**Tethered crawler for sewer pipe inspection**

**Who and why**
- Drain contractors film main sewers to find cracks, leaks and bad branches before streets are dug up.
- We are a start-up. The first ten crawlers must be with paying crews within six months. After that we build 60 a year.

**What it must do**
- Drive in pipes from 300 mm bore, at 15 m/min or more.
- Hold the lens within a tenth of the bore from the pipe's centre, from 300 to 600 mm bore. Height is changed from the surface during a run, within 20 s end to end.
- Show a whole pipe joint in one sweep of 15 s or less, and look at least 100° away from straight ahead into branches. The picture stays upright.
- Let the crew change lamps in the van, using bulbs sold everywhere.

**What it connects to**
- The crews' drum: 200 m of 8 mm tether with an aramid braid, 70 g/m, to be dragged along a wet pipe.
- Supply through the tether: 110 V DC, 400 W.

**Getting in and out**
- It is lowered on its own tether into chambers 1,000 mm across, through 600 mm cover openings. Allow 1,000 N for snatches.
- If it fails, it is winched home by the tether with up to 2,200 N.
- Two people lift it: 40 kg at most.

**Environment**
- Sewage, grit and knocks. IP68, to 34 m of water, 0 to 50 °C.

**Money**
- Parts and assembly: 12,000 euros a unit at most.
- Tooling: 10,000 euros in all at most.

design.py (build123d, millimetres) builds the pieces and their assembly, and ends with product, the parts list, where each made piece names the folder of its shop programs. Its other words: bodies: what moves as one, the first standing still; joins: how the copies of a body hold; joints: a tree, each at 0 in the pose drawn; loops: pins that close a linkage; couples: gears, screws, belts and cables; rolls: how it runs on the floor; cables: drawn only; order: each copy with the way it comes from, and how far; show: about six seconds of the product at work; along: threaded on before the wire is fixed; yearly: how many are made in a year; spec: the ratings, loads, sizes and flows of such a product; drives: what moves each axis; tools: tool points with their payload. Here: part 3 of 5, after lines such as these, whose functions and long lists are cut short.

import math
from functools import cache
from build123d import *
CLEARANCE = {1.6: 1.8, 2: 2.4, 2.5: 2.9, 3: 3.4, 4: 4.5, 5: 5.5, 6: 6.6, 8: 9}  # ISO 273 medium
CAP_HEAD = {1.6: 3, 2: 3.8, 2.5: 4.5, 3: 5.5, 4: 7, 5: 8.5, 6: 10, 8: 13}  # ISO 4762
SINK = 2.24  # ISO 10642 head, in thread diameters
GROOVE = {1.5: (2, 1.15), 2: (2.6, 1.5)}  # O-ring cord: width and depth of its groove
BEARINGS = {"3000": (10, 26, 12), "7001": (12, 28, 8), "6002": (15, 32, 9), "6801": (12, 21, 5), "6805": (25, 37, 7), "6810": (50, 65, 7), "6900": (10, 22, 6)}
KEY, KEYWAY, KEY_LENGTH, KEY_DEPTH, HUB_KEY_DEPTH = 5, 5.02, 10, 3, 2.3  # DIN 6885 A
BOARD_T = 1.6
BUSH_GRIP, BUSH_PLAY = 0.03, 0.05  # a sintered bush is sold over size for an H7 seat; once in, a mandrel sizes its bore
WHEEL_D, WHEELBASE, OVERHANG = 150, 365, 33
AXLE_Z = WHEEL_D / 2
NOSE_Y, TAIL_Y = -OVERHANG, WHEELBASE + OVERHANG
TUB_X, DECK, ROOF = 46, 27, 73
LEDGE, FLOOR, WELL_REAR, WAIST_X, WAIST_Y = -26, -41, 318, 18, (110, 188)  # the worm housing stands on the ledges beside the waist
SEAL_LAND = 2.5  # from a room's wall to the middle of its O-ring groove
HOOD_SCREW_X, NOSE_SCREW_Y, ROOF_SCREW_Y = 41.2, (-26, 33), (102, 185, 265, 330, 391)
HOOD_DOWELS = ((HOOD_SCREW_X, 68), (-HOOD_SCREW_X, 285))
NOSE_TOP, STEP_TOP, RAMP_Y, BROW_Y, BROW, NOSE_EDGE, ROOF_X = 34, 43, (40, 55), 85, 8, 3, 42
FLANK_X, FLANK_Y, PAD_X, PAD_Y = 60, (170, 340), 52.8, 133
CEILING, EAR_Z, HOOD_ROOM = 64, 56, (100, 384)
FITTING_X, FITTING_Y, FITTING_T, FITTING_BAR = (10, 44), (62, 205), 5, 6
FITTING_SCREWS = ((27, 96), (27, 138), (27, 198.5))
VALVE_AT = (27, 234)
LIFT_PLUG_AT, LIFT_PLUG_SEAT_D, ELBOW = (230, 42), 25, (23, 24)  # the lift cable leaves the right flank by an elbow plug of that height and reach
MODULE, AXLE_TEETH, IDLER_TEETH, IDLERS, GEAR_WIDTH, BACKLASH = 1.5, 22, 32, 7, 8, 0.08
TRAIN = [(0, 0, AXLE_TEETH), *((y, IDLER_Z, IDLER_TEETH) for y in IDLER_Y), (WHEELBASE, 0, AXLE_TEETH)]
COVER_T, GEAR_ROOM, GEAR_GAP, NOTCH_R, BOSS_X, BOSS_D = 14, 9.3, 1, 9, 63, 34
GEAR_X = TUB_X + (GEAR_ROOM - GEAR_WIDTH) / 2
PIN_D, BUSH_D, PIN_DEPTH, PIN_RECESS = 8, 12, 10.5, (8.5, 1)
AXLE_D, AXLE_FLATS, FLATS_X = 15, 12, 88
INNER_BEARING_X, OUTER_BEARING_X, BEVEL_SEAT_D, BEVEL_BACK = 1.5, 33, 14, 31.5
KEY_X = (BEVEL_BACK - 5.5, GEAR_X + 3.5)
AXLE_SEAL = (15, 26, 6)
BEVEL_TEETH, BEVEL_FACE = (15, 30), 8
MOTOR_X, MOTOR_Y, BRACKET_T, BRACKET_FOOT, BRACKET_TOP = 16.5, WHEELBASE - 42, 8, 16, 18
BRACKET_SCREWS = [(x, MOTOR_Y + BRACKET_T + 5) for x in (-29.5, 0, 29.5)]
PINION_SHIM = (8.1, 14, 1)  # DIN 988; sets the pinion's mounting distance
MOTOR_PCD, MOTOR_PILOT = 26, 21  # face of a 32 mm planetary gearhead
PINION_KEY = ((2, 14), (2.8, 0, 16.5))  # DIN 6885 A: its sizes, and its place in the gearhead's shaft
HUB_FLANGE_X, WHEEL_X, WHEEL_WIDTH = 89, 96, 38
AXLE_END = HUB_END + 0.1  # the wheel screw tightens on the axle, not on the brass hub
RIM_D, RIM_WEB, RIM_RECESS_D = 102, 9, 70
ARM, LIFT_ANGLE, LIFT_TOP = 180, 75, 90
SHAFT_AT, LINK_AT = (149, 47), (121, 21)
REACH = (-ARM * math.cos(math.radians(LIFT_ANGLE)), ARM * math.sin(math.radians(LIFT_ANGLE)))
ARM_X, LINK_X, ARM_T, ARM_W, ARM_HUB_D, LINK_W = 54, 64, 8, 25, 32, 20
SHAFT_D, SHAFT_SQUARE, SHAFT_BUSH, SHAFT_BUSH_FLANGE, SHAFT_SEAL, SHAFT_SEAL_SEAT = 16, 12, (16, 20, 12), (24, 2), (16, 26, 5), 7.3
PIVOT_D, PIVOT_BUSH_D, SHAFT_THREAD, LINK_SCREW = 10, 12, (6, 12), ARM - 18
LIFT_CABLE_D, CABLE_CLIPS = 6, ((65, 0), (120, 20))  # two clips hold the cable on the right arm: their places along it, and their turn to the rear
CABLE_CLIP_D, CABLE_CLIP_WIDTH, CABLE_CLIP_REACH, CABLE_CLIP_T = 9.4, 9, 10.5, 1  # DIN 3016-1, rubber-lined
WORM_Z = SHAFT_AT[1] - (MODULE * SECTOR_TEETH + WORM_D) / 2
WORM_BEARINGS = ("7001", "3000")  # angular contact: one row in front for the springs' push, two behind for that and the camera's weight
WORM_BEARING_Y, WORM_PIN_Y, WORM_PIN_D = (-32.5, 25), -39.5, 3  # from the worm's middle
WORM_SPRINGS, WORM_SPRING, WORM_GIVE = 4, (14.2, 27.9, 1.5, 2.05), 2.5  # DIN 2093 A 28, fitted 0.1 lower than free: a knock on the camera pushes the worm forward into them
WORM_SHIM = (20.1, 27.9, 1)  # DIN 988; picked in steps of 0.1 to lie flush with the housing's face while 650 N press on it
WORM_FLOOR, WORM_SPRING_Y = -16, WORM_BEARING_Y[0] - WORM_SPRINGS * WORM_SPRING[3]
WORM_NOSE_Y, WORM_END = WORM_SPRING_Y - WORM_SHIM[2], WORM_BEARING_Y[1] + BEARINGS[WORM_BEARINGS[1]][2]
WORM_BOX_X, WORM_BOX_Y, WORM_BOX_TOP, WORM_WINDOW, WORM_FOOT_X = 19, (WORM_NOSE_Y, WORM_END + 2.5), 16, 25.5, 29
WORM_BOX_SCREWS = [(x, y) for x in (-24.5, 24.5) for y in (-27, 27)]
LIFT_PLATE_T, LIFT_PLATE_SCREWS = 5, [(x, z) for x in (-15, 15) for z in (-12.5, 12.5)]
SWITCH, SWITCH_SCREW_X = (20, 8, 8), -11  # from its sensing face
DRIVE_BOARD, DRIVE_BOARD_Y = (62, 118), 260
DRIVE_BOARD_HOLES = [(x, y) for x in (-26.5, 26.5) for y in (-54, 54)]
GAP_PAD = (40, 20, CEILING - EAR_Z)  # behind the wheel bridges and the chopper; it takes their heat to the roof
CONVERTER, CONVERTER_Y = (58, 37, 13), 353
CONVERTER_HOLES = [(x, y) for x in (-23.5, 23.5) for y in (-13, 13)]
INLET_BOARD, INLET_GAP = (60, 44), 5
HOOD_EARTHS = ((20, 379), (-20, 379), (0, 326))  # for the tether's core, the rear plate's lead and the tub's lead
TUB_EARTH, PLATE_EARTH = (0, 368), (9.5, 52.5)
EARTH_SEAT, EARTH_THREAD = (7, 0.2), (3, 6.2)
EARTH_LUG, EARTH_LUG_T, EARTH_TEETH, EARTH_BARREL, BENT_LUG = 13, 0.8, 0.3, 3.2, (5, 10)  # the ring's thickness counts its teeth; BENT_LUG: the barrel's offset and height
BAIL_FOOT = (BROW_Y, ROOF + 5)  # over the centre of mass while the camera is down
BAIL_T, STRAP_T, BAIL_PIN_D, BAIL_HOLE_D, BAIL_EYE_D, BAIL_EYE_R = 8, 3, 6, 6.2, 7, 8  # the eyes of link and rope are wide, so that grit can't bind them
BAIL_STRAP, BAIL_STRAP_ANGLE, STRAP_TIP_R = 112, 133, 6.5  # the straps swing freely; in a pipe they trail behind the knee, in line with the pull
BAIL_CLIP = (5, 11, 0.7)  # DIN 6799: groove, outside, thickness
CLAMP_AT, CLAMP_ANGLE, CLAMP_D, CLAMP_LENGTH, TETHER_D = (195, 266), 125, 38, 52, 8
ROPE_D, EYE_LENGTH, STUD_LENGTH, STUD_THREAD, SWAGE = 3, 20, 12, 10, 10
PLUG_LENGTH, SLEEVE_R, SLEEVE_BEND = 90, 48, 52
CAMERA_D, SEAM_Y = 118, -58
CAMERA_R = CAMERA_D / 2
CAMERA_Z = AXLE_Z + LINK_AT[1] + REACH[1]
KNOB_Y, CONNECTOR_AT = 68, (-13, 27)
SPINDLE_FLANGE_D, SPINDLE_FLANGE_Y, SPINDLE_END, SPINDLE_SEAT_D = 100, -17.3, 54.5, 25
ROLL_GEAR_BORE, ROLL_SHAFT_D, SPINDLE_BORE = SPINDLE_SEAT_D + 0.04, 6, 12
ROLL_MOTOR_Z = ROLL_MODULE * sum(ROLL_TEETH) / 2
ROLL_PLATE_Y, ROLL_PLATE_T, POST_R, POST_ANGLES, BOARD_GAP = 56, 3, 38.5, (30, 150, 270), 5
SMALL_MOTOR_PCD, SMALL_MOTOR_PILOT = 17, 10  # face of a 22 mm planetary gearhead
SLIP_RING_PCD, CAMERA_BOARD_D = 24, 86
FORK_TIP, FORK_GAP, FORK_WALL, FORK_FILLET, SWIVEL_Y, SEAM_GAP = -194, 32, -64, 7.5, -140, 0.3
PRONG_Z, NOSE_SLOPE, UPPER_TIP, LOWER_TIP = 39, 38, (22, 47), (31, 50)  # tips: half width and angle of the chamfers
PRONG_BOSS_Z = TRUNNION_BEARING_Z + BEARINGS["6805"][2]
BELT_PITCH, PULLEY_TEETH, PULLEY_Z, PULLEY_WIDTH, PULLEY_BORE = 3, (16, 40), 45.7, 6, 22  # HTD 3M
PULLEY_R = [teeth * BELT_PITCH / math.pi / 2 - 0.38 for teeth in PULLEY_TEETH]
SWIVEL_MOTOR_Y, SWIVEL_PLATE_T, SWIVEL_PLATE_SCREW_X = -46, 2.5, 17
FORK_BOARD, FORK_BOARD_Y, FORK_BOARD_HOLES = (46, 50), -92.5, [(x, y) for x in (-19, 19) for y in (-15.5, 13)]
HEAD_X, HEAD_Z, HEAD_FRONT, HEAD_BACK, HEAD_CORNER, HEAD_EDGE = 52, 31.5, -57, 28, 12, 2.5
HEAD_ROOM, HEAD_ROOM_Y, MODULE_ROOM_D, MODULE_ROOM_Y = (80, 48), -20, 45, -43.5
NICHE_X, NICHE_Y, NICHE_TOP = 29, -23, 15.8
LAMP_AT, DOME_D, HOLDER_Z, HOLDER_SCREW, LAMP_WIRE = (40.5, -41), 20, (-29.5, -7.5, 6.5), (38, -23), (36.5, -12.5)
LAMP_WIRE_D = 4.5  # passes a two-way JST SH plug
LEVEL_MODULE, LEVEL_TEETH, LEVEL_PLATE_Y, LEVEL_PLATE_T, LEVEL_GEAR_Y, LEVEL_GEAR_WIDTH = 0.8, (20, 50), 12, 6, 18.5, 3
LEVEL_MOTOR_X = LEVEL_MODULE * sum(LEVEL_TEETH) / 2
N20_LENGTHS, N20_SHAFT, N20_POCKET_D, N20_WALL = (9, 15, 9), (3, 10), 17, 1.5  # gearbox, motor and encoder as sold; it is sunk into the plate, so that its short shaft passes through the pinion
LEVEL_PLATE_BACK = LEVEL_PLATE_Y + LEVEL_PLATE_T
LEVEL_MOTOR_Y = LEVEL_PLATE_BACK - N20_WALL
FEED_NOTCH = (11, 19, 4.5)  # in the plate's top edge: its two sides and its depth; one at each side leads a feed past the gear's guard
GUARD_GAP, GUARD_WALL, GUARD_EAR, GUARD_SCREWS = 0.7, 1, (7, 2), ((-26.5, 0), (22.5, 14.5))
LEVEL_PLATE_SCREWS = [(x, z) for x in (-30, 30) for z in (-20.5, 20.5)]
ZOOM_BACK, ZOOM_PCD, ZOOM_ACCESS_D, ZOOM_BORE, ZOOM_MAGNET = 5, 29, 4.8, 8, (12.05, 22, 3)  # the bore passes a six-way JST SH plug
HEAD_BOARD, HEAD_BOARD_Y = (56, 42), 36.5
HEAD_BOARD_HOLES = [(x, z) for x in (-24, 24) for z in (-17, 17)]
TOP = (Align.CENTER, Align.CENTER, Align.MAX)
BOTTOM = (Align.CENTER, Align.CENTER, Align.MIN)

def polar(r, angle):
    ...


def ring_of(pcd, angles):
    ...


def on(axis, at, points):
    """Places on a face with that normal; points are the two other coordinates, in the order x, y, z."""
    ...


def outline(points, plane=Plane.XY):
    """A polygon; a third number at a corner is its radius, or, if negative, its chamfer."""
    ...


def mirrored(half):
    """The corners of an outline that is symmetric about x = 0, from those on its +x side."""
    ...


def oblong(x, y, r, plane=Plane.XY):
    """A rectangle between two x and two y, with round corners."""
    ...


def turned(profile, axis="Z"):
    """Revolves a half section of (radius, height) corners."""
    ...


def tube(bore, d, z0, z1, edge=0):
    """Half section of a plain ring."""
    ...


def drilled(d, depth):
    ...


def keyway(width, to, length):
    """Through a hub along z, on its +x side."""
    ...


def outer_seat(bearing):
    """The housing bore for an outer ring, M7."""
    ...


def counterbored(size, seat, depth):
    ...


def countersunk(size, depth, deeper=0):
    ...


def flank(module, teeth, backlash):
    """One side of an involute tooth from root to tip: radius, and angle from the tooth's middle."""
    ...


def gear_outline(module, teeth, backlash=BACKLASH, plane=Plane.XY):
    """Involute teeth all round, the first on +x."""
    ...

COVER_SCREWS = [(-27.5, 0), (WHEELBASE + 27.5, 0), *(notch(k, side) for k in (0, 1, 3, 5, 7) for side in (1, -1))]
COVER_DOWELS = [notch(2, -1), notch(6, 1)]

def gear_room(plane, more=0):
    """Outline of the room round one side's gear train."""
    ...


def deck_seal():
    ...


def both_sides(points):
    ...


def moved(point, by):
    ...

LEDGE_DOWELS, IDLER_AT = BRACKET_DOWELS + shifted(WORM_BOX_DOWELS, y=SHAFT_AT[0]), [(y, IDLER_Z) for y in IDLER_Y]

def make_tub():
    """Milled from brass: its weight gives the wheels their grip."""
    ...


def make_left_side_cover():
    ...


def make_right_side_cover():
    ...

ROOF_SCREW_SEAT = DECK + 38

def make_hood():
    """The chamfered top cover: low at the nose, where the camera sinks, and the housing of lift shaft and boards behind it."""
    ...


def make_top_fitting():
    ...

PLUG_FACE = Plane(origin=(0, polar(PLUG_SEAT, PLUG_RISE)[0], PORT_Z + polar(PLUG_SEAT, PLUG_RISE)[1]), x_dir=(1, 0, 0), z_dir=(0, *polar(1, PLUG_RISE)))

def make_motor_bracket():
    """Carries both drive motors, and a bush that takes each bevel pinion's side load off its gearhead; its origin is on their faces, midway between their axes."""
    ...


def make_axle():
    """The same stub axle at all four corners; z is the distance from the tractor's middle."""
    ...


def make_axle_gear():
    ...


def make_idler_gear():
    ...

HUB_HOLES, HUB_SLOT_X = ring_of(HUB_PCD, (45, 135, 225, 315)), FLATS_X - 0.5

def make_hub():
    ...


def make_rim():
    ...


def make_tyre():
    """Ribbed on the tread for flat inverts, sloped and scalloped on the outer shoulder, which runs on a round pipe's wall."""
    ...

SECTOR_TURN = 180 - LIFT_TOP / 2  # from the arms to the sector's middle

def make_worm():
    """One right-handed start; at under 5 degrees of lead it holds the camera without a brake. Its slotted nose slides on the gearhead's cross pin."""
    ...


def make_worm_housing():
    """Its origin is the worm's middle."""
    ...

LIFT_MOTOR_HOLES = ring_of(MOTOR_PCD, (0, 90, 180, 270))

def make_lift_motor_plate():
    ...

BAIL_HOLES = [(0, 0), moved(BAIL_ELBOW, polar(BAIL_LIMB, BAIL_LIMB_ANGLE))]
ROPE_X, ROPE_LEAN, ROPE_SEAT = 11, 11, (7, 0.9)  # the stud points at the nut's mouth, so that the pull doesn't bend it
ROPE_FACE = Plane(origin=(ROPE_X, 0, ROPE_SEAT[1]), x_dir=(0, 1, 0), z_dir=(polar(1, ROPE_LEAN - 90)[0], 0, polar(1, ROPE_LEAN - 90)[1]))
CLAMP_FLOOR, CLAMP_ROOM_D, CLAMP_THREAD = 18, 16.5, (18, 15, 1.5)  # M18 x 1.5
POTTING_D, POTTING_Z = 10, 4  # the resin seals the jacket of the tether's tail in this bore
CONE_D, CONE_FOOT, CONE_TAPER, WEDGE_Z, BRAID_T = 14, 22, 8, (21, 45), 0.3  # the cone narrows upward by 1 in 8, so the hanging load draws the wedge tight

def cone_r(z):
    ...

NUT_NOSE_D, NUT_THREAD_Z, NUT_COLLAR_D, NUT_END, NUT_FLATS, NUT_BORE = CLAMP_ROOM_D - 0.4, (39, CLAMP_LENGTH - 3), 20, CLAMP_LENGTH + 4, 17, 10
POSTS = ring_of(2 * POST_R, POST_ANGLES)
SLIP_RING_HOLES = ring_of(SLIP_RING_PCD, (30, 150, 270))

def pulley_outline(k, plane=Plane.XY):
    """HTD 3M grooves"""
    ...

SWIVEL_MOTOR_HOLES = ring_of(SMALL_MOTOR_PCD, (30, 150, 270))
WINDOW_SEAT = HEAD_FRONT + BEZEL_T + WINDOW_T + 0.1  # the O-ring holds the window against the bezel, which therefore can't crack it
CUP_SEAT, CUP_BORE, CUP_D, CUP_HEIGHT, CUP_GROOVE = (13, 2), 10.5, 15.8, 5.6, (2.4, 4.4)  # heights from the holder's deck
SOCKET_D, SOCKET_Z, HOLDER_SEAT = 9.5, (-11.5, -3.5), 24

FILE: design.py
CUP_PROFILE = [(CUP_BORE / 2, -CUP_SEAT[1]), (CUP_SEAT[0] / 2 - 0.02, -CUP_SEAT[1], -0.3), (CUP_SEAT[0] / 2 - 0.02, 0), (CUP_D / 2, 0), (CUP_D / 2, CUP_GROOVE[0]), (6.8, CUP_GROOVE[0]), (6.8, CUP_GROOVE[1]),
               (CUP_D / 2, CUP_GROOVE[1]), (CUP_D / 2, CUP_HEIGHT, -0.4), (CUP_BORE / 2, CUP_HEIGHT)]


@cache
def make_lamp_cup():
    """Soldered into the lamp holder; the glass dome slides over its O-ring, and the roof of the head's niche keeps the dome on."""
    with BuildPart() as cup:
        turned(CUP_PROFILE)
    return cup.part


@cache
def make_left_lamp_holder():
    """A faceted block with seats for lamp cup and socket, and a curved reflector behind them; the origin is the head's."""
    bottom, deck, top = HOLDER_Z
    x0, y0 = LAMP_AT
    with BuildPart() as holder:
        extrude(outline([(NICHE_X + 0.2, NICHE_Y), (NICHE_X + 0.2, HEAD_FRONT + 1), (43, HEAD_FRONT + 1), (HEAD_X - 0.3, y0 - 3), (HEAD_X - 0.3, NICHE_Y - 4), (HEAD_X - 3, NICHE_Y)], Plane.XY.offset(bottom)), top - bottom)
        with BuildSketch(Plane.XY.offset(deck)):
            with Locations(LAMP_AT):
                Circle(DOME_D / 2 + 0.4)
            with Locations((x0, y0 + 4)):
                Rectangle(40, 40, align=(Align.CENTER, Align.MAX))
        extrude(amount=top - deck, mode=Mode.SUBTRACT)
        with Locations((x0, y0, deck)):
            drilled(*CUP_SEAT)
            drilled(SOCKET_D, -SOCKET_Z[0])
        with Locations(on("+y", NICHE_Y, [LAMP_WIRE])):
            drilled(LAMP_WIRE_D, NICHE_Y - y0)
            drilled(8, GROOVE[1.5][1])
        with Locations(on("-y", HEAD_FRONT, [HOLDER_SCREW])):
            counterbored(3, NICHE_Y - HOLDER_SEAT - HEAD_FRONT, NICHE_Y - HEAD_FRONT)
    return holder.part


@cache
def make_right_lamp_holder():
    with BuildPart() as holder:
        add(mirror(make_left_lamp_holder(), Plane.YZ, mode=Mode.PRIVATE))
    return holder.part


LEVEL_MOTOR_HOLES = [(LEVEL_MOTOR_X, z) for z in (-4.5, 4.5)]
ZOOM_SCREWS, ZOOM_HOLES = ring_of(ZOOM_PCD, (45, 225)), ring_of(ZOOM_PCD, (-45, -225))  # seen from the front, and from behind


@cache
def make_levelling_plate():
    """Carries the zoom module's bearing and the motor that keeps it upright; notched for the wires."""
    x, z = HEAD_ROOM[0] / 2 - 0.15, HEAD_ROOM[1] / 2 - 0.15
    inner, outer, depth = FEED_NOTCH
    with BuildPart() as plate:
        edge = [(x, -z, 8), (x, -15.5), (x - 7, -15.5, 3), (x - 7, -8.5, 3), (x, -8.5), (x, z, 8), (outer, z), (outer, z - depth, 3), (inner, z - depth, 3), (inner, z)]
        extrude(outline(mirrored(edge), Plane.XZ.offset(-LEVEL_PLATE_Y)), -LEVEL_PLATE_T)
        with Locations(on("-y", LEVEL_PLATE_Y, [(0, 0)])):
            drilled(outer_seat("6801"), BEARINGS["6801"][2])
            drilled(18, LEVEL_PLATE_T)
        with Locations(on("-y", LEVEL_PLATE_Y, [(LEVEL_MOTOR_X, 0)])):
            drilled(N20_POCKET_D, LEVEL_PLATE_T - N20_WALL)
            drilled(4.1, LEVEL_PLATE_T)
        with Locations(on("+y", LEVEL_PLATE_BACK, LEVEL_MOTOR_HOLES)):
            countersunk(1.6, N20_WALL)
        with Locations(on("+y", LEVEL_PLATE_BACK, GUARD_SCREWS)):
            drilled(2.5, LEVEL_PLATE_T)  # M2.5
        with Locations(on("+y", LEVEL_PLATE_BACK, LEVEL_PLATE_SCREWS)):
            drilled(CLEARANCE[3], LEVEL_PLATE_T)
        with Locations(on("+y", LEVEL_PLATE_BACK, ZOOM_SCREWS)):
            drilled(ZOOM_ACCESS_D, LEVEL_PLATE_T)
    return plate.part


ZOOM_FLANGE, ZOOM_MAGNET_Y = ZOOM_BACK + 3, LEVEL_GEAR_Y + LEVEL_GEAR_WIDTH
ZOOM_HUB_END = ZOOM_MAGNET_Y + ZOOM_MAGNET[2]
ZOOM_HUB_PROFILE = [(ZOOM_BORE / 2, ZOOM_BACK, -0.4), (17.5, ZOOM_BACK, -0.3), (17.5, ZOOM_FLANGE, -0.3), (7.25, ZOOM_FLANGE), (7.25, LEVEL_PLATE_Y), (6, LEVEL_PLATE_Y), (6, ZOOM_HUB_END, -0.4), (ZOOM_BORE / 2, ZOOM_HUB_END, -0.4)]


@cache
def make_zoom_hub():
    with BuildPart() as hub:
        turned(ZOOM_HUB_PROFILE)
        with Locations(on("+z", ZOOM_FLANGE, ZOOM_HOLES)):
            countersunk(2, 3)
    return hub.part


LEVEL_GEAR_HUB, LEVEL_HUB_D, LEVEL_BORES = LEVEL_GEAR_Y - LEVEL_PLATE_Y - BEARINGS["6801"][2], 14.5, (3.03, 11.97)
LEVEL_PINION_HUB_D, LEVEL_PINION_LENGTH, LEVEL_SCREW_Z = 8, 7, 5


@cache
def make_levelling_gear():
    """Its two holes let a key through to the zoom module's screws."""
    with BuildPart() as gear:
        extrude(gear_outline(LEVEL_MODULE, LEVEL_TEETH[1]), LEVEL_GEAR_WIDTH)
        Cylinder(LEVEL_HUB_D / 2, LEVEL_GEAR_HUB, align=TOP)
        Cylinder(LEVEL_BORES[1] / 2, 4 * LEVEL_GEAR_WIDTH, mode=Mode.SUBTRACT)
        with Locations(on("+z", LEVEL_GEAR_WIDTH, ZOOM_HOLES)):
            drilled(ZOOM_ACCESS_D, LEVEL_GEAR_WIDTH)
    return gear.part


@cache
def make_levelling_pinion():
    with BuildPart() as gear:
        extrude(gear_outline(LEVEL_MODULE, LEVEL_TEETH[0]), LEVEL_GEAR_WIDTH)
        Cylinder(LEVEL_PINION_HUB_D / 2, LEVEL_PINION_LENGTH, align=BOTTOM)
        Cylinder(LEVEL_BORES[0] / 2, LEVEL_PINION_LENGTH, align=BOTTOM, mode=Mode.SUBTRACT)
        with Locations(on("+x", LEVEL_PINION_HUB_D / 2, [(0, LEVEL_SCREW_Z)])):
            drilled(2, LEVEL_PINION_HUB_D / 2)  # M2
    return gear.part


@cache
def make_gear_guard():
    """Shuts the levelling gears away from the head's leads; z = 0 is the levelling plate's back, and a collar stands round the pinion's set screw."""
    axes, tips = [(0, 0), (LEVEL_MOTOR_X, 0)], [LEVEL_MODULE * (teeth / 2 + 1) for teeth in reversed(LEVEL_TEETH)]
    room, collar = LEVEL_GEAR_Y + LEVEL_GEAR_WIDTH + GUARD_GAP - LEVEL_PLATE_BACK, LEVEL_MOTOR_Y + N20_SHAFT[1] + 0.5 - LEVEL_PLATE_BACK
    ears = [(x, -z) for x, z in GUARD_SCREWS]
    with BuildPart() as guard:
        with BuildSketch():
            for x, y in ears:
                SlotCenterPoint((x / 2, y / 2), (x, y), GUARD_EAR[0])
            with Locations(ears):
                Circle(CLEARANCE[2.5] / 2, mode=Mode.SUBTRACT)
        extrude(amount=GUARD_EAR[1])
        for wall, mode in ((GUARD_WALL, Mode.ADD), (0, Mode.SUBTRACT)):
            for at, tip in zip(axes, tips):
                with Locations(at):
                    Cylinder(tip + GUARD_GAP + wall, room + wall, align=BOTTOM, mode=mode)
            with Locations(axes[1]):
                Cylinder(LEVEL_PINION_HUB_D / 2 + GUARD_GAP + wall, collar, align=BOTTOM, mode=mode)
        Cylinder(ZOOM_MAGNET[1] / 2 + GUARD_GAP, collar, align=BOTTOM, mode=Mode.SUBTRACT)
    return guard.part


# ================================================================ circuit boards, bare
def board(size, holes, hole_d):
    with BuildPart() as pcb:
        with BuildSketch():
            RectangleRounded(*size, 3)
            with Locations(holes):
                Circle(hole_d / 2, mode=Mode.SUBTRACT)
        extrude(amount=BOARD_T)
    return pcb.part


@cache
def make_inlet_board():
    return board(INLET_BOARD, CONVERTER_HOLES, 3.2)


@cache
def make_drive_board():
    return board(DRIVE_BOARD, DRIVE_BOARD_HOLES, 3.2)


@cache
def make_fork_board():
    return board(FORK_BOARD, FORK_BOARD_HOLES, 2.7)


@cache
def make_head_board():
    return board(HEAD_BOARD, HEAD_BOARD_HOLES, 2.7)


CAMERA_BOARD_SLOT = 24


@cache
def make_camera_board():
    """Slotted to go round the slip ring and the roll motor."""
    with BuildPart() as pcb:
        with BuildSketch():
            Circle(CAMERA_BOARD_D / 2)
            with Locations((0, CAMERA_BOARD_D / 2)):
                SlotCenterToCenter(CAMERA_BOARD_D, CAMERA_BOARD_SLOT, rotation=90, mode=Mode.SUBTRACT)
            with Locations(POSTS):
                Circle(1.6, mode=Mode.SUBTRACT)
        extrude(amount=BOARD_T)
    return pcb.part


# ================================================================ bought parts, modelled simply
def hex_socket(across, depth):
    with BuildSketch() as socket:
        RegularPolygon(across / 2, 6, major_radius=False)
    return Solid.extrude(socket.face(), (0, 0, -depth))


@cache
def make_cap_screw(size, length):
    with BuildPart() as screw:
        turned([(0, -length), (size / 2, -length, -0.12 * size), (size / 2, 0), (CAP_HEAD[size] / 2, 0), (CAP_HEAD[size] / 2, size, -0.08 * size), (0, size)])
        with Locations((0, 0, size)):
            add(hex_socket({1.6: 1.5, 2: 1.5, 2.5: 2, 3: 2.5, 4: 3, 5: 4, 6: 5, 8: 6}[size], 0.55 * size), mode=Mode.SUBTRACT)
    return screw.part


@cache
def make_sunk_screw(size, length):
    with BuildPart() as screw:
        turned([(0, -length), (size / 2, -length, -0.1 * size), (size / 2, -(SINK - 1) * size / 2), (SINK * size / 2, 0), (0, 0)])
        add(hex_socket({1.6: 0.9, 2: 1.3, 3: 2, 4: 2.5, 5: 3}[size], 0.44 * size), mode=Mode.SUBTRACT)
    return screw.part


@cache
def make_button_screw(size, length):
    with BuildPart() as screw:
        turned([(0, -length), (size / 2, -length, -0.12 * size), (size / 2, 0), (0.95 * size, 0), (0.95 * size, 0.15 * size), (0.7 * size, 0.42 * size), (0.39 * size, 0.55 * size), (0, 0.55 * size)])
        with Locations((0, 0, 0.55 * size)):
            add(hex_socket({3: 2, 6: 4}[size], 0.35 * size), mode=Mode.SUBTRACT)
    return screw.part


@cache
def make_set_screw(size, length):
    with BuildPart() as screw:
        turned([(0, -length), (size / 2, -length, -0.12 * size), (size / 2, 0), (0, 0)])
        add(hex_socket(size / 2, size / 2), mode=Mode.SUBTRACT)
    return screw.part


@cache
def make_dog_screw():
    """ISO 4028, M5 x 8."""
    with BuildPart() as screw:
        turned([(0, -8), (1.75, -8, -0.2), (1.75, -5.5), (2.5, -5.5, -0.4), (2.5, 0), (0, 0)])
        add(hex_socket(2.5, 2.5), mode=Mode.SUBTRACT)
    return screw.part


@cache
def make_shoulder_screw(length, stem):
    """A 10 mm shoulder on M8, with the head of ISO 7379; its origin is the shoulder's seat."""
    with BuildPart() as screw:
        turned([(0, -stem), (4, -stem, -0.8), (4, 0), (4.985, 0), (4.985, length + 0.2), (8, length + 0.2), (8, length + 7.2, -1), (0, length + 7.2)])
        with Locations((0, 0, length + 7.2)):
            add(hex_socket(5, 4), mode=Mode.SUBTRACT)
    return screw.part


@cache
def make_dowel(d, length):
    with BuildPart() as dowel:
        turned([(0, 0), (d / 2, 0, -d / 10), (d / 2, length, -d / 10), (0, length)])
    return dowel.part


@cache
def make_ring(bore, d, height):
    """A washer, spacer, friction disc or plain bush; also the room that a wave spring fills when fitted"""
    with BuildPart() as ring:
        turned(tube(bore, d, 0, height))
    return ring.part


@cache
def make_clamp_bush():
    """Keeps the tether off the nut's edge; its origin is under the flange."""
    bore = TETHER_D + 0.2
    with BuildPart() as bush:
        turned([(bore / 2, -4), (NUT_BORE / 2, -4, -0.3), (NUT_BORE / 2, 0), (7.5, 0), (7.5, 2, 1), (bore / 2, 2, 1.5)])
    return bush.part


@cache
def make_gap_pad():
    with BuildPart() as pad:
        Box(*GAP_PAD, align=TOP)
    return pad.part


@cache
def make_pivot_bush():
    with BuildPart() as bush:
        turned([(5.02, 0.1), (9, 0.1), (9, 1), (PIVOT_BUSH_D / 2, 1), (PIVOT_BUSH_D / 2, 10, -0.3), (5.02, 10)])
    return bush.part


@cache
def make_shaft_bush():
    """Its origin is under the flange."""
    (bore, d, length), (flange_d, flange) = SHAFT_BUSH, SHAFT_BUSH_FLANGE
    with BuildPart() as bush:
        turned([(bore / 2, flange - length), ((d + BUSH_GRIP) / 2, flange - length, -0.4), ((d + BUSH_GRIP) / 2, 0), (flange_d / 2, 0), (flange_d / 2, flange), (bore / 2, flange, -0.4)])
    return bush.part


@cache
def make_disc_spring():
    """As fitted; it stands on its rim."""
    bore, d, thickness, height = WORM_SPRING
    with BuildPart() as spring:
        turned([(bore / 2, height - thickness), (d / 2 - 0.8, 0), (d / 2, 0), (d / 2, thickness), (bore / 2 + 0.8, height), (bore / 2, height)])
    return spring.part


@cache
def make_bearing_ring(name, outer):
    bore, d, width = BEARINGS[name]
    race = bore + 0.32 * (d - bore)
    with BuildPart() as ring:
        turned([(race / 2 + 0.25, 0), (d / 2, 0, -0.3), (d / 2, width, -0.3), (race / 2 + 0.25, width)] if outer else [(bore / 2, 0, -0.3), (race / 2, 0), (race / 2, width), (bore / 2, width, -0.3)])
    return ring.part


@cache
def make_circlip(bore, d, thickness):
    """An open ring, without lugs or turns"""
    with BuildPart() as clip:
        turned(tube(bore, d, 0, thickness))
        Box(d, 0.15 * d, thickness, align=(Align.MIN, Align.CENTER, Align.MIN), mode=Mode.SUBTRACT)
    return clip.part


@cache
def make_lip_seal(shaft, d, width):
    """Two lips with grease between them, drawn a little into the shaft."""
    r, free = shaft / 2 - 0.2, shaft / 2 + 0.9
    with BuildPart() as seal:
        turned([(free, 0), (d / 2, 0, -0.3), (d / 2, width, -0.3), (free, width), (r, 0.85 * width), (r, 0.75 * width), (free, 0.5 * width), (r, 0.25 * width), (r, 0.15 * width)])
    return seal.part


@cache
def make_o_ring(bore, cord):
    with BuildPart() as ring:
        Torus((bore + cord) / 2, cord / 2)
    return ring.part


def make_cord_ring(path, cord, sunk):
    """An O-ring as it lies in the groove along a sketch's outline; sunk: the way into the groove."""
    line = path.face().outer_wire().moved(Location(Vector(sunk) * (GROOVE[cord][1] - cord / 2)))
    with BuildPart() as ring:
        with BuildSketch(Plane(origin=line @ 0, z_dir=line % 0)):
            Circle(cord / 2)
        sweep(path=line)
    return ring.part


@cache
def make_key(width=KEY, length=KEY_LENGTH):
    with BuildPart() as key:
        with BuildSketch(Plane(origin=(0, 0, 0), x_dir=(0, 0, 1), z_dir=(1, 0, 0))):
            SlotOverall(length, width)
        extrude(amount=width)
    return key.part

@cache
def make_bevel_gear(k):
    """One of a stock 2:1 pair (0 the pinion); the origin is the cones' apex."""
    teeth, r, height = BEVEL_TEETH[k], MODULE * BEVEL_TEETH[k] / 2, MODULE * BEVEL_TEETH[1 - k] / 2
    cone, toe = math.atan2(r, height), 1 - BEVEL_FACE / math.hypot(r, height)
    heel = lambda out: (r + out * math.cos(cone), height - out * math.sin(cone))
    tip, foot = heel(MODULE), heel(-1.6 * MODULE)
    virtual = teeth / math.cos(cone)
    half_gap = [(at * math.sin(math.radians(180 / virtual - half)), at * math.cos(math.radians(180 / virtual - half)) - MODULE * virtual / 2) for at, half in flank(MODULE, virtual, 0.15)[1:]]
    half_gap = [(0.9 * half_gap[0][0], -1.25 * MODULE), *half_gap, (half_gap[-1][0] + 0.3, 1.3 * MODULE)]
    gap = [Vector(heel(out)[0], side, heel(out)[1]) for side, out in mirrored(half_gap)]
    bore, front, back, hub = ((4.015, toe * foot[1], WHEELBASE - MOTOR_Y - BRACKET_T - PINION_SHIM[2], 9), (BEVEL_SEAT_D / 2 + 0.015, 4.5, BEVEL_BACK - MOTOR_X, 11))[k]
    body = [(bore, front), *([(hub, front), (hub, toe * foot[1])] if k else []), (toe * foot[0], toe * foot[1]), (toe * tip[0], toe * tip[1]), tip, foot]
    with BuildPart() as cutter:
        loft([Face(Wire.make_polygon([p * scale for p in gap])) for scale in (toe - 0.03, 1.03)], ruled=True)
    with BuildPart() as gear:
        turned([*body, (foot[0] - 1 if k else hub, back if k else foot[1] + 0.5), *([] if k else [(hub, back)]), (bore, back)])
        with PolarLocations(0, teeth, 180 / teeth):
            add(cutter.part, mode=Mode.SUBTRACT)
        keyway(*((2, 5), (KEYWAY, BEVEL_SEAT_D / 2 + HUB_KEY_DEPTH))[k], back)
    return gear.part


@cache
def make_gearmotor(d, lengths, pilot, holes, size, shaft):
    """The case of gearhead, motor and encoder, behind its face at z = 0."""
    head, motor, encoder = lengths
    end = head + motor + encoder
    with BuildPart() as case:
        turned([(shaft / 2 + 0.1, 1.5), (pilot / 2 - 0.02, 1.5), (pilot / 2 - 0.02, 0), (d / 2, 0, -0.3), (d / 2, -head), (d / 2 - 0.5, -head), (d / 2 - 0.5, -head - motor), (d / 2 - 1.5, -head - motor),
                (d / 2 - 1.5, -end, -1), (0, -end), (0, -8), (shaft / 2 + 0.1, -8)])
        with Locations(list(holes)):
            drilled(size, 2.5 * size)
    return case.part


@cache
def make_output_shaft(d, length, key=None, pin_z=None):
    """A gearmotor's moving part, with its key seat, its cross hole or its flat on +x."""
    with BuildPart() as shaft:
        turned([(0, -7.8), (d / 2, -7.8), (d / 2, length, -0.3), (0, length)])
        if key:
            with Locations(key[1]):
                add(make_key(*key[0]), mode=Mode.SUBTRACT)
        elif pin_z:
            with Locations(on("+x", d / 2, [(0, pin_z)])):
                drilled(WORM_PIN_D - 0.02, d)
        else:
            with Locations((d / 2 - 0.5, 0, length)):
                Box(1, d, length - 3, align=(Align.MIN, Align.CENTER, Align.MAX), mode=Mode.SUBTRACT)
    return shaft.part


@cache
def make_levelling_motor():
    gearbox, motor, encoder = N20_LENGTHS
    with BuildPart() as case:
        Box(10, 12, gearbox, align=TOP)
        with BuildSketch():
            Circle(6)
            Rectangle(10, 12, mode=Mode.INTERSECT)
        extrude(amount=-gearbox - motor)
        with Locations((0, 0, -gearbox - motor)):
            Box(12, 14, encoder, align=TOP)
        Cylinder(2, 0.7, align=BOTTOM)
        with Locations((0, 0, 0.7)):
            drilled(3.2, 8.7)
        with Locations((0, -4.5), (0, 4.5)):
            drilled(1.6, 3)
    return case.part


@cache
def make_motor_pulley():
    with BuildPart() as pulley:
        extrude(pulley_outline(0), PULLEY_WIDTH + 0.6)
        for z0, z1 in ((-3, 0), (PULLEY_WIDTH + 0.6, PULLEY_WIDTH + 1.4)):
            turned([(0, z0), (9, z0), (9, z1), (0, z1)])
        with BuildSketch(Plane.XY.offset(-3)):
            Circle(2)
            with Locations((1.5, 0)):
                Rectangle(1, 4, align=(Align.MIN, Align.CENTER), mode=Mode.SUBTRACT)
        extrude(amount=12, mode=Mode.SUBTRACT)
    return pulley.part


@cache
def make_belt():
    """The origin is on the swivel axis."""
    span = SWIVEL_MOTOR_Y - SWIVEL_Y
    lean = math.degrees(math.asin((PULLEY_R[1] - PULLEY_R[0]) / span))
    with BuildPart() as belt:
        for more, mode in ((1.2, Mode.ADD), (0, Mode.SUBTRACT)):
            (x0, y0), (x1, y1) = polar(PULLEY_R[1] + more, lean), polar(PULLEY_R[0] + more, lean)
            with BuildSketch():
                with BuildLine():
                    ThreePointArc((x0, y0), (0, -PULLEY_R[1] - more), (-x0, y0))
                    ThreePointArc((x1, span + y1), (0, span + PULLEY_R[0] + more), (-x1, span + y1))
                    for s in (1, -1):
                        Line((s * x0, y0), (s * x1, span + y1))
                make_face()
            extrude(amount=PULLEY_WIDTH, mode=mode)
    return belt.part


@cache
def make_lock_nut():
    """KM5, M25 x 1.5."""
    with BuildPart() as nut:
        turned([(SPINDLE_SEAT_D / 2, 0), (16, 0), (19, 1.5), (19, 7), (SPINDLE_SEAT_D / 2, 7)])
        with PolarLocations(19, 4):
            Box(4, 5, 14, mode=Mode.SUBTRACT)
    return nut.part


@cache
def make_slip_ring():
    with BuildPart() as case:
        turned([(4.1, 0), (15.5, 0), (15.5, 2), (7.75, 2), (7.75, 25, -0.5), (0, 25), (0, 8), (4.1, 8)])
        with Locations(on("+z", 2, SLIP_RING_HOLES)):
            drilled(CLEARANCE[2.5], 2)
    return case.part


@cache
def make_zoom_module():
    """Its origin is the head's; the lens looks to -y."""
    with BuildPart() as module:
        extrude(oblong((-14, 14), (-15, 15), 2, Plane.XZ.offset(-ZOOM_BACK)), ZOOM_BACK - MODULE_ROOM_Y - 1.5)
        front = WINDOW_SEAT + 1.5
        turned([(0, front + 0.5), (10.5, front + 1.5), (11, front), (12.95, front, -0.5), (12.95, 0), (0, 0)], "Y")
        with Locations(on("+y", ZOOM_BACK, ZOOM_SCREWS)):
            drilled(2, 6)
    return module.part


@cache
def make_disc(d, height):
    with BuildPart() as disc:
        Cylinder(d / 2, height, align=BOTTOM)
    return disc.part


@cache
def make_lamp_dome():
    r, top = DOME_D / 2, NICHE_TOP - HOLDER_Z[1] - 0.3
    with BuildPart() as dome:
        turned([(r - 2, 0), (r, 0), (r, top, r - 1.5), (0, top), (0, top - 2), (r - 2, top - 2, r - 3.5)])
    return dome.part


@cache
def make_lamp_socket():
    """Ceramic, for G4 pins: 0.7 thick, 4 apart."""
    bottom, top = SOCKET_Z
    with BuildPart() as socket:
        turned([(0, bottom), (SOCKET_D / 2 - 0.05, bottom, -0.3), (SOCKET_D / 2 - 0.05, top), (0, top)])
        with Locations((-2, 0, top), (2, 0, top)):
            drilled(0.7, 7.6)
    return socket.part


@cache
def make_bulb():
    with BuildPart() as bulb:
        turned([(0, 0), (3.5, 0), (3.5, 7), (4.5, 9), (4.5, 23.5, 3.5), (0, 23.5)])
        with Locations((-2, 0), (2, 0)):
            Cylinder(0.35, 7.5, align=TOP)
    return bulb.part


@cache
def make_led():
    with BuildPart() as led:
        turned([(0, 0), (2.9, 0), (2.9, 1), (2.5, 1), (2.5, 8.6, 2.4), (0, 8.6)])
        Box(3, 0.5, 4, align=TOP)
    return led.part


@cache
def make_test_plug():
    with BuildPart() as plug:
        turned([(0, -5), (4, -5, -0.5), (4, 0), (6, 0), (6, 2, -0.6), (0, 2)])
        with Locations((0, 0, 2)):
            add(hex_socket(4, 3), mode=Mode.SUBTRACT)
    return plug.part


@cache
def make_fill_valve():
    with BuildPart() as valve:
        turned([(0, -8), (5, -8, -0.5), (5, 0), (11, 0), (11, 6, 1.5), (5, 11, 3), (0, 11)])
    return valve.part


@cache
def make_bulkhead_connector():
    """Socket with an M12 x 1.5 stem, and the mated plug of the lift cable."""
    with BuildPart() as connector:
        turned([(3.1, -8), (6, -8, -0.5), (6, 0), (8, 0), (8, 14, -0.5), (6, 14), (4.5, 24), (3.1, 24)])
        with BuildSketch():
            RegularPolygon(8.5, 6, major_radius=False)
            Circle(4, mode=Mode.SUBTRACT)
        extrude(amount=3.5)
    return connector.part


@cache
def make_elbow_connector():
    """The same socket with an elbow plug, whose cable leaves along +x."""
    height, reach = ELBOW
    with BuildPart() as connector:
        turned([(3.1, -8), (6, -8, -0.5), (6, 0), (8, 0), (8, 14, -0.5), (6.5, 14), (6.5, height + 6.5, 3), (0, height + 6.5), (0, 0), (3.1, 0)])
        with BuildSketch():
            RegularPolygon(8.5, 6, major_radius=False)
        extrude(amount=3.5)
        with Locations(on("+x", reach, [(0, height)])):
            Cone(5.5, 4.5, reach, align=TOP)
            drilled(LIFT_CABLE_D + 0.2, 10)
    return connector.part


@cache
def make_cable_clip():
    """Band and lining as one; the origin is at the screw, and the cable runs along x"""
    with BuildPart() as clip:
        with BuildSketch():
            Circle(CABLE_CLIP_WIDTH / 2)
            Rectangle(CABLE_CLIP_WIDTH, CABLE_CLIP_REACH, align=(Align.CENTER, Align.MIN))
            Circle(CLEARANCE[4] / 2, mode=Mode.SUBTRACT)
        extrude(amount=CABLE_CLIP_T)
        with Locations(on("+x", CABLE_CLIP_WIDTH / 2, [(CABLE_CLIP_REACH, CABLE_CLIP_D / 2)])):
            Cylinder(CABLE_CLIP_D / 2, CABLE_CLIP_WIDTH, align=TOP)
            drilled(LIFT_CABLE_D, CABLE_CLIP_WIDTH)
    return clip.part


@cache
def make_tether_socket():
    with BuildPart() as socket:
        turned([(4, -10), (8, -10, -0.8), (8, 0), (13, 0), (13, 4), (10, 4), (10, 18, -0.8), (4, 18)])
    return socket.part


@cache
def make_tether_plug():
    with BuildPart() as plug:
        turned([(10, 4), (13.5, 4, -0.5), (13.5, 46), (16.5, 46, -1.5), (16.5, 70, -2), (12, 72), (10, 80), (10, PLUG_LENGTH, -1.5), (7.5, PLUG_LENGTH), (7.5, PLUG_LENGTH - 10),
                (TETHER_D / 2, PLUG_LENGTH - 10), (TETHER_D / 2, 18.5), (10, 18.5)])
    return plug.part


@cache
def make_bend_sleeve():
    """Leaves the plug along +z and bends toward +y."""
    stations = [Plane(origin=(0, SLEEVE_R - polar(SLEEVE_R, a)[0], polar(SLEEVE_R, a)[1]), x_dir=(1, 0, 0), z_dir=(0, *polar(1, 90 - a))) for a in (SLEEVE_BEND * k / 4 for k in range(5))]
    with BuildPart() as sleeve:
        loft([Face(Wire.make_circle(7.5 - 0.5 * k, plane), [Wire.make_circle(TETHER_D / 2, plane)]) for k, plane in enumerate(stations)])
        turned(tube(TETHER_D, 15, -10, 0))
    return sleeve.part


@cache
def make_tether_braid():
    """The end of the tether's strength member, as it lies round the wedge's foot and up its cone."""
    z0, z1 = WEDGE_Z
    with BuildPart() as braid:
        turned([(TETHER_D / 2, z0 - BRAID_T), (cone_r(z0 - BRAID_T), z0 - BRAID_T), (cone_r(z1), z1), (cone_r(z1) - BRAID_T, z1), (cone_r(z0) - BRAID_T, z0, 1), (TETHER_D / 2, z0)])
    return braid.part


@cache
def make_clamp_potting():
    """Seals the cut in the jacket, and keeps the wedge in its cone while the tether is slack."""
    fold = WEDGE_Z[0] - BRAID_T
    with BuildPart() as potting:
        turned([(TETHER_D / 2, POTTING_Z), (POTTING_D / 2, POTTING_Z), (POTTING_D / 2, CLAMP_FLOOR), (CLAMP_ROOM_D / 2, CLAMP_FLOOR), (CLAMP_ROOM_D / 2, CONE_FOOT), (cone_r(CONE_FOOT), CONE_FOOT),
                (cone_r(fold), fold), (TETHER_D / 2, fold)])
    return potting.part


@cache
def make_rope_eye():
    with BuildPart() as eye:
        Cylinder(STRAP_TIP_R, BAIL_T)
        Cylinder(2.6, EYE_LENGTH, rotation=(0, 90, 0), align=BOTTOM)
        with Locations(on("+x", EYE_LENGTH, [(0, 0)])):
            drilled(ROPE_D, SWAGE)
        Cylinder(BAIL_EYE_D / 2, BAIL_T, mode=Mode.SUBTRACT)
    return eye.part


@cache
def make_rope_stud():
    with BuildPart() as stud:
        turned([(0, -STUD_THREAD), (2.5, -STUD_THREAD, -0.4), (2.5, 0), (3, 0), (3, STUD_LENGTH, -0.8), (0, STUD_LENGTH)])
        with Locations((0, 0, STUD_LENGTH)):
            drilled(ROPE_D, SWAGE)
    return stud.part


@cache
def make_lowering_rope():
    """From the eye on the bail to the stud in the clamp; its origin is the tractor's."""
    eye, stud = (Vector(0, *polar(1, angle)) for angle in (BAIL_STRAP_ANGLE, CLAMP_ANGLE - ROPE_LEAN))
    start, end = Vector(0, *BAIL_TOP) + eye * EYE_LENGTH, (TRACTOR.inverse() * ROPE_STUD).position - stud * STUD_LENGTH
    with BuildPart() as rope:
        with BuildLine():
            Line(start - eye * SWAGE, start)
            Spline(start, end, tangents=(eye, stud))
            Line(end, end + stud * SWAGE)
        with BuildSketch(Plane(origin=start - eye * SWAGE, z_dir=eye)):
            Circle(ROPE_D / 2)
        sweep()
    return rope.part


@cache
def make_clevis_pin(grip):
    r, groove = BAIL_PIN_D / 2 - 0.02, BAIL_CLIP[0] / 2
    with BuildPart() as pin:
        turned([(0, 2), (5, 2, -0.4), (5, 0), (r, 0), (r, -grip), (groove, -grip), (groove, -grip - 0.75), (r, -grip - 0.75), (r, -grip - 2.5, -0.4), (0, -grip - 2.5)])
    return pin.part


@cache
def make_e_clip():
    groove, d, thickness = BAIL_CLIP
    with BuildPart() as clip:
        turned(tube(groove, d, 0, thickness))
        Box(d, 4.1, thickness, align=(Align.MIN, Align.CENTER, Align.MIN), mode=Mode.SUBTRACT)
    return clip.part


@cache
def make_converter():
    with BuildPart() as brick:
        Box(*CONVERTER, align=BOTTOM)
        with Locations(CONVERTER_HOLES):
            Cylinder(3, CONVERTER[2] + INLET_GAP, align=BOTTOM)
            Cylinder(1.7, CONVERTER[2] + INLET_GAP, align=BOTTOM, mode=Mode.SUBTRACT)
    return brick.part


@cache
def make_earth_lug():
    with BuildPart() as lug:
        turned(tube(3.2, 6, 0, EARTH_LUG_T))
        with Locations((-2.5, 0, EARTH_TEETH)):
            Box(EARTH_LUG - 2.5, EARTH_BARREL, EARTH_LUG_T - EARTH_TEETH, align=(Align.MAX, Align.CENTER, Align.MIN))
        with Locations((-EARTH_LUG, 0, EARTH_TEETH)):
            Box(6, EARTH_BARREL, EARTH_BARREL, align=(Align.MIN, Align.CENTER, Align.MIN))
    return lug.part


@cache
def make_bent_earth_lug():
    offset, height = BENT_LUG
    with BuildPart() as lug:
        turned(tube(3.2, 6, 0, EARTH_LUG_T))
        back, front = -offset - EARTH_BARREL / 2, -offset + EARTH_BARREL / 2
        side = [(-2.5, EARTH_TEETH), (-2.5, EARTH_LUG_T), (back + EARTH_LUG_T, EARTH_LUG_T, 0.5), (back + EARTH_LUG_T, height - 6), (front, height - 6), (front, height), (back, height), (back, EARTH_TEETH, 1)]
        extrude(outline(side, Plane.XZ), EARTH_BARREL / 2, both=True)
    return lug.part


@cache
def make_end_switch():
    with BuildPart() as switch:
        Box(*SWITCH, align=(Align.MAX, Align.CENTER, Align.MIN))
        with Locations((SWITCH_SCREW_X, 0, SWITCH[2])):
            drilled(3.2, SWITCH[2])
    return switch.part


# ================================================================ places
TRACTOR = Pos(0, 0, AXLE_Z)
CAMERA = Pos(0, SEAM_Y, CAMERA_Z)
HEAD = CAMERA * Pos(0, SWIVEL_Y, 0)
SIDES = (1, -1)  # left, right
UP, DOWN, LEFT, RIGHT, REAR, FRONT = (0, 0, 1), (0, 0, -1), (1, 0, 0), (-1, 0, 0), (0, 1, 0), (0, -1, 0)


def aimed(at, way, x_way=LEFT):
    """Puts a piece's origin at a point, with its z and its x pointing those ways."""
    return Plane(origin=at, x_dir=x_way, z_dir=way).location


def across(side, x, at, spin=0):
    """A place on the tractor whose z points out of that side; spin turns its x from the rear toward the top."""
    return TRACTOR * aimed((side * x, *at), (side, 0, 0), (0, *polar(1, spin)))


def train_spins():
    """How each gear of a train is turned to mesh with the one behind it, front axle first."""
    spins = [0]
    for (y0, z0, t0), (y1, z1, t1) in zip(TRAIN[:0:-1], TRAIN[-2::-1]):
        line = math.degrees(math.atan2(z1 - z0, y1 - y0))
        spins.append((line + 180 + 180 / t1 + (line - spins[-1]) * t0 / t1) % (360 / t1))
    return spins[::-1]


SPINS = train_spins()
CORNERS = [(s, TRAIN[k][:2], SPINS[k]) for s in SIDES for k in (0, -1)]  # left front, left rear, right front, right rear
IDLER_PLACES = [(s, TRAIN[k][:2], SPINS[k]) for s in SIDES for k in range(1, IDLERS + 1)]
ARM_SPIN = 180 - LIFT_ANGLE
ARM_TOP, LINK_TOP = moved(SHAFT_AT, REACH), moved(LINK_AT, REACH)
LIFT_PLUG = across(-1, PAD_X, LIFT_PLUG_AT, 180)
CABLE_CLIPS_AT = [across(-1, ARM_X + ARM_T, moved(SHAFT_AT, polar(along, ARM_SPIN)), ARM_SPIN - turn) for along, turn in CABLE_CLIPS]
WORM = TRACTOR * Pos(0, SHAFT_AT[0], WORM_Z)
LIFT_MOTOR_Y = WORM_BOX_Y[0] - LIFT_PLATE_T
SECTOR = across(1, 0, SHAFT_AT, ARM_SPIN + SECTOR_TURN)
BAIL_KNEE = moved(BAIL_FOOT, BAIL_HOLES[1])
BAIL_TOP = moved(BAIL_KNEE, polar(BAIL_STRAP, BAIL_STRAP_ANGLE))
BAIL_PINS = (BAIL_FOOT, BAIL_KNEE, BAIL_TOP)
PLUG = TRACTOR * Pos(0, TAIL_Y, 0) * PLUG_FACE.location
SLEEVE = PLUG * Pos(0, 0, PLUG_LENGTH)
CLAMP = TRACTOR * aimed((0, *CLAMP_AT), (0, *polar(1, CLAMP_ANGLE)), (0, *polar(1, CLAMP_ANGLE + 90)))
ROPE_STUD = CLAMP * ROPE_FACE.location
ROLL_PLATE_BACK = ROLL_PLATE_Y + ROLL_PLATE_T
ROLL_SHAFT = CAMERA * aimed((0, ROLL_PLATE_BACK, ROLL_MOTOR_Z), FRONT, UP)
LEVEL_SHAFT = HEAD * aimed((LEVEL_MOTOR_X, LEVEL_MOTOR_Y, 0), REAR) * Rot(0, 0, 180 / LEVEL_TEETH[0])
SWIVEL_MOTOR = CAMERA * aimed((0, SWIVEL_MOTOR_Y, -PRONG_Z), DOWN)
TRUNNIONS = [HEAD, HEAD * Rot(0, 180, 0)]
LAMPS = [HEAD * Pos(x, y, HOLDER_Z[1]) for x, y in both_sides([LAMP_AT])]
DRIVE_BOARD_AT = TRACTOR * aimed((0, DRIVE_BOARD_Y, EAR_Z), DOWN, RIGHT)
INLET_BOARD_AT = TRACTOR * aimed((0, CONVERTER_Y, CEILING - CONVERTER[2] - INLET_GAP), DOWN, RIGHT)
EARTH_SEATS = [TRACTOR * place * Pos(0, 0, -EARTH_SEAT[1]) for place in (  # three for flat lugs, two for bent ones
    aimed((*HOOD_EARTHS[0], CEILING), DOWN), aimed((*HOOD_EARTHS[1], CEILING), DOWN, RIGHT), aimed((*TUB_EARTH, DECK), UP, REAR),
    aimed((*HOOD_EARTHS[2], CEILING), DOWN, RIGHT), aimed((PLATE_EARTH[0], TAIL_Y, PLATE_EARTH[1]), FRONT))]
CAMERA_BOARD_AT = CAMERA * aimed((0, ROLL_PLATE_BACK + BOARD_GAP, 0), REAR, RIGHT)
FORK_BOARD_AT = CAMERA * Pos(0, FORK_BOARD_Y, PRONG_BOSS_Z)
HEAD_BOARD_AT = HEAD * aimed((0, HEAD_BOARD_Y, 0), FRONT)
DRIVE_MOTOR_HOLES = tuple(ring_of(MOTOR_PCD, (45, 135, 225, 315)))
DRIVE_MOTOR_LENGTHS, LIFT_MOTOR_LENGTHS, SMALL_MOTOR_LENGTHS = (48, 72, 13), (40, 32, 10), (28, 24, 8)  # gearhead, motor, encoder

if __name__ == "__main__":
    gear_seal = make_cord_ring(gear_room(Plane.YZ, SEAL_LAND), 2, LEFT)
    roll_motor, swivel_motor = (make_gearmotor(22, SMALL_MOTOR_LENGTHS, SMALL_MOTOR_PILOT, tuple(SWIVEL_MOTOR_HOLES), 2, shaft) for shaft in (ROLL_SHAFT_D, 4))
    assembly = Compound(children=[
        TRACTOR * make_tub(),  # Tub-1
        TRACTOR * make_left_side_cover(),  # Left side cover-1
        TRACTOR * make_right_side_cover(),  # Right side cover-1
        *[TRACTOR * place * gear_seal for place in (Pos(TUB_X, 0, 0), Pos(-TUB_X, WHEELBASE, 0) * Rot(0, 0, 180))],  # Side cover seal
        *[across(s, TUB_X + COVER_T - 4.4, at) * make_cap_screw(4, 16) for s in SIDES for at in COVER_SCREWS],  # Side cover screw
        *[across(s, TUB_X - 6, at) * make_dowel(4, 12) for s in SIDES for at in COVER_DOWELS],  # Side cover dowel
        *[across(s, 0, at, spin) * make_axle() for s, at, spin in CORNERS],  # Axle
        *[across(s, INNER_BEARING_X, at) * make_bearing_ring("6900", False) for s, at, spin in CORNERS],  # Inner axle bearing inner ring
        *[across(s, INNER_BEARING_X, at) * make_bearing_ring("6900", True) for s, at, spin in CORNERS],  # Inner axle bearing outer ring
        *[across(s, OUTER_BEARING_X, at) * make_bearing_ring("6002", False) for s, at, spin in CORNERS],  # Outer axle bearing inner ring
        *[across(s, OUTER_BEARING_X, at) * make_bearing_ring("6002", True) for s, at, spin in CORNERS],  # Outer axle bearing outer ring
        *[across(s, OUTER_BEARING_X + 9.05, at, 90) * make_circlip(27.5, 33.7, 1.2) for s, at, spin in CORNERS],  # Axle circlip
        *[across(s, BOSS_X - AXLE_SEAL[2], at) * make_lip_seal(*AXLE_SEAL) for s, at, spin in CORNERS],  # Axle seal
        *[across(s, KEY_X[1], at, spin) * Pos(AXLE_D / 2 - KEY_DEPTH, 0, 0) * make_key() for s, at, spin in CORNERS],  # Gear key
        *[across(s, GEAR_X, at, spin) * make_axle_gear() for s, at, spin in CORNERS],  # Axle gear
        *[across(s, TUB_X - PIN_DEPTH, at) * make_dowel(PIN_D, 20) for s, at, spin in IDLER_PLACES],  # Idler pin
        *[across(s, GEAR_X - 0.5, at) * make_ring(PIN_D + BUSH_PLAY, BUSH_D + BUSH_GRIP, GEAR_WIDTH + 1) for s, at, spin in IDLER_PLACES],  # Idler bush
        *[across(s, GEAR_X, at, spin) * make_idler_gear() for s, at, spin in IDLER_PLACES],  # Idler gear
        *[across(s, KEY_X[0], (WHEELBASE, 0)) * Pos(BEVEL_SEAT_D / 2 - KEY_DEPTH, 0, 0) * make_key() for s in SIDES],  # Bevel key
        *[across(s, MOTOR_X, (WHEELBASE, 0)) * make_bevel_gear(1) for s in SIDES],  # Bevel gear
        *[TRACTOR * aimed((s * MOTOR_X, WHEELBASE, 0), FRONT, (-s, 0, 0)) * make_bevel_gear(0) for s in SIDES],  # Bevel pinion
        *[TRACTOR * Pos(x, y, LEDGE - 6) * make_dowel(6, 12) for x, y in LEDGE_DOWELS],  # Ledge dowel
        TRACTOR * Pos(0, MOTOR_Y, 0) * make_motor_bracket(),  # Motor bracket-1
        *[TRACTOR * Pos(x, y, LEDGE + BRACKET_T) * make_cap_screw(4, 16) for x, y in BRACKET_SCREWS],  # Motor bracket screw
        *[TRACTOR * aimed((s * MOTOR_X, MOTOR_Y, 0), REAR) * make_gearmotor(32, DRIVE_MOTOR_LENGTHS, MOTOR_PILOT, DRIVE_MOTOR_HOLES, 3, 8) for s in SIDES],  # Drive motor
        *[TRACTOR * aimed((s * MOTOR_X, MOTOR_Y, 0), REAR, (-s, 0, 0)) * make_output_shaft(8, 24, PINION_KEY) for s in SIDES],  # Drive motor shaft
        *[TRACTOR * aimed((s * MOTOR_X, MOTOR_Y, 0), REAR, (-s, 0, 0)) * Pos(*PINION_KEY[1]) * make_key(*PINION_KEY[0]) for s in SIDES],  # Pinion key
        *[TRACTOR * aimed((s * MOTOR_X, MOTOR_Y + 2, 0), REAR) * make_ring(PIN_D + BUSH_PLAY, BUSH_D + BUSH_GRIP, BRACKET_T - 2) for s in SIDES],  # Pinion bush
        *[TRACTOR * aimed((s * MOTOR_X, MOTOR_Y + BRACKET_T, 0), REAR) * make_ring(*PINION_SHIM) for s in SIDES],  # Pinion shim
        *[TRACTOR * aimed((s * MOTOR_X + x, MOTOR_Y + BRACKET_T, z), REAR) * make_sunk_screw(3, 12) for s in SIDES for x, z in DRIVE_MOTOR_HOLES],  # Drive motor screw
        *[across(s, 0, at, spin) * make_hub() for s, at, spin in CORNERS],  # Hub
        *[across(s, WHEEL_X, at, spin) * make_rim() for s, at, spin in CORNERS],  # Rim
        *[across(s, WHEEL_X, at, spin) * make_tyre() for s, at, spin in CORNERS],  # Tyre
        *[across(s, WHEEL_X + RIM_WEB, at, spin) * Pos(*hole) * make_cap_screw(5, 16) for s, at, spin in CORNERS for hole in HUB_HOLES],  # Rim screw
        *[across(s, AXLE_END, at) * make_ring(8.4, 24, 2) for s, at, spin in CORNERS],  # Wheel washer
        *[across(s, AXLE_END + 2, at) * make_cap_screw(8, 16) for s, at, spin in CORNERS],  # Wheel screw, thread lock
        WORM * make_worm_housing(),  # Worm housing-1
        *[TRACTOR * Pos(x, SHAFT_AT[0] + y, LEDGE + BRACKET_T) * make_cap_screw(4, 16) for x, y in WORM_BOX_SCREWS],  # Worm housing screw
        WORM * aimed((0, 0, 0), REAR, UP) * make_worm(),  # Worm-1
        *[WORM * aimed((0, WORM_SPRING_Y + (k + k % 2) * WORM_SPRING[3], 0), (REAR, FRONT)[k % 2]) * make_disc_spring() for k in range(WORM_SPRINGS)],  # Worm spring
        WORM * aimed((0, WORM_NOSE_Y, 0), REAR) * make_ring(*WORM_SHIM),  # Worm shim-1
        WORM * aimed((0, WORM_BEARING_Y[0], 0), REAR) * make_bearing_ring(WORM_BEARINGS[0], False),  # Front worm bearing inner ring-1
        WORM * aimed((0, WORM_BEARING_Y[0], 0), REAR) * make_bearing_ring(WORM_BEARINGS[0], True),  # Front worm bearing outer ring-1
        WORM * aimed((0, WORM_BEARING_Y[1], 0), REAR) * make_bearing_ring(WORM_BEARINGS[1], False),  # Rear worm bearing inner ring-1
        WORM * aimed((0, WORM_BEARING_Y[1], 0), REAR) * make_bearing_ring(WORM_BEARINGS[1], True),  # Rear worm bearing outer ring-1
        WORM * aimed((0, LIFT_MOTOR_Y, 0), REAR) * make_lift_motor_plate(),  # Lift motor plate-1
        *[WORM * aimed((x, LIFT_MOTOR_Y, z), FRONT) * make_cap_screw(3, 12) for x, z in LIFT_PLATE_SCREWS],  # Lift plate screw
        WORM * aimed((0, LIFT_MOTOR_Y, 0), REAR) * make_gearmotor(32, LIFT_MOTOR_LENGTHS, MOTOR_PILOT, tuple(LIFT_MOTOR_HOLES), 3, 6),  # Lift motor-1
        WORM * aimed((0, LIFT_MOTOR_Y, 0), REAR, UP) * make_output_shaft(6, 20, pin_z=WORM_PIN_Y - LIFT_MOTOR_Y),  # Lift motor shaft-1
        WORM * Pos(0, WORM_PIN_Y, -6) * make_ring(0.6 * WORM_PIN_D, WORM_PIN_D, 12),  # Worm pin-1
        *[WORM * aimed((x, WORM_BOX_Y[0], z), REAR) * make_sunk_screw(3, 12) for x, z in LIFT_MOTOR_HOLES],  # Lift motor screw
        TRACTOR * make_hood(),  # Hood-1
        TRACTOR * make_cord_ring(deck_seal(), 2, DOWN),  # Hood seal-1
        *[TRACTOR * Pos(x, y, DECK - 6) * make_dowel(4, 12) for x, y in HOOD_DOWELS],  # Hood dowel
        *[TRACTOR * Pos(s * HOOD_SCREW_X, y, NOSE_TOP - 4.4) * make_cap_screw(4, 10) for s in SIDES for y in NOSE_SCREW_Y],  # Nose screw
        *[TRACTOR * Pos(s * HOOD_SCREW_X, y, ROOF_SCREW_SEAT) * make_cap_screw(4, 45) for s in SIDES for y in ROOF_SCREW_Y],  # Hood screw
        TRACTOR * Pos(0, 0, ROOF) * make_top_fitting(),  # Top fitting-1
        *[TRACTOR * Pos(x, y, ROOF + FITTING_T) * make_sunk_screw(4, 10) for x, y in FITTING_SCREWS],  # Top fitting screw
        *[place * make_fill_valve() for place in (TRACTOR * Pos(*VALVE_AT, ROOF), CAMERA * Pos(0, KNOB_Y, CAMERA_R - 1.5))],  # Fill valve
        LIFT_PLUG * make_elbow_connector(),  # Lift cable elbow connector-1
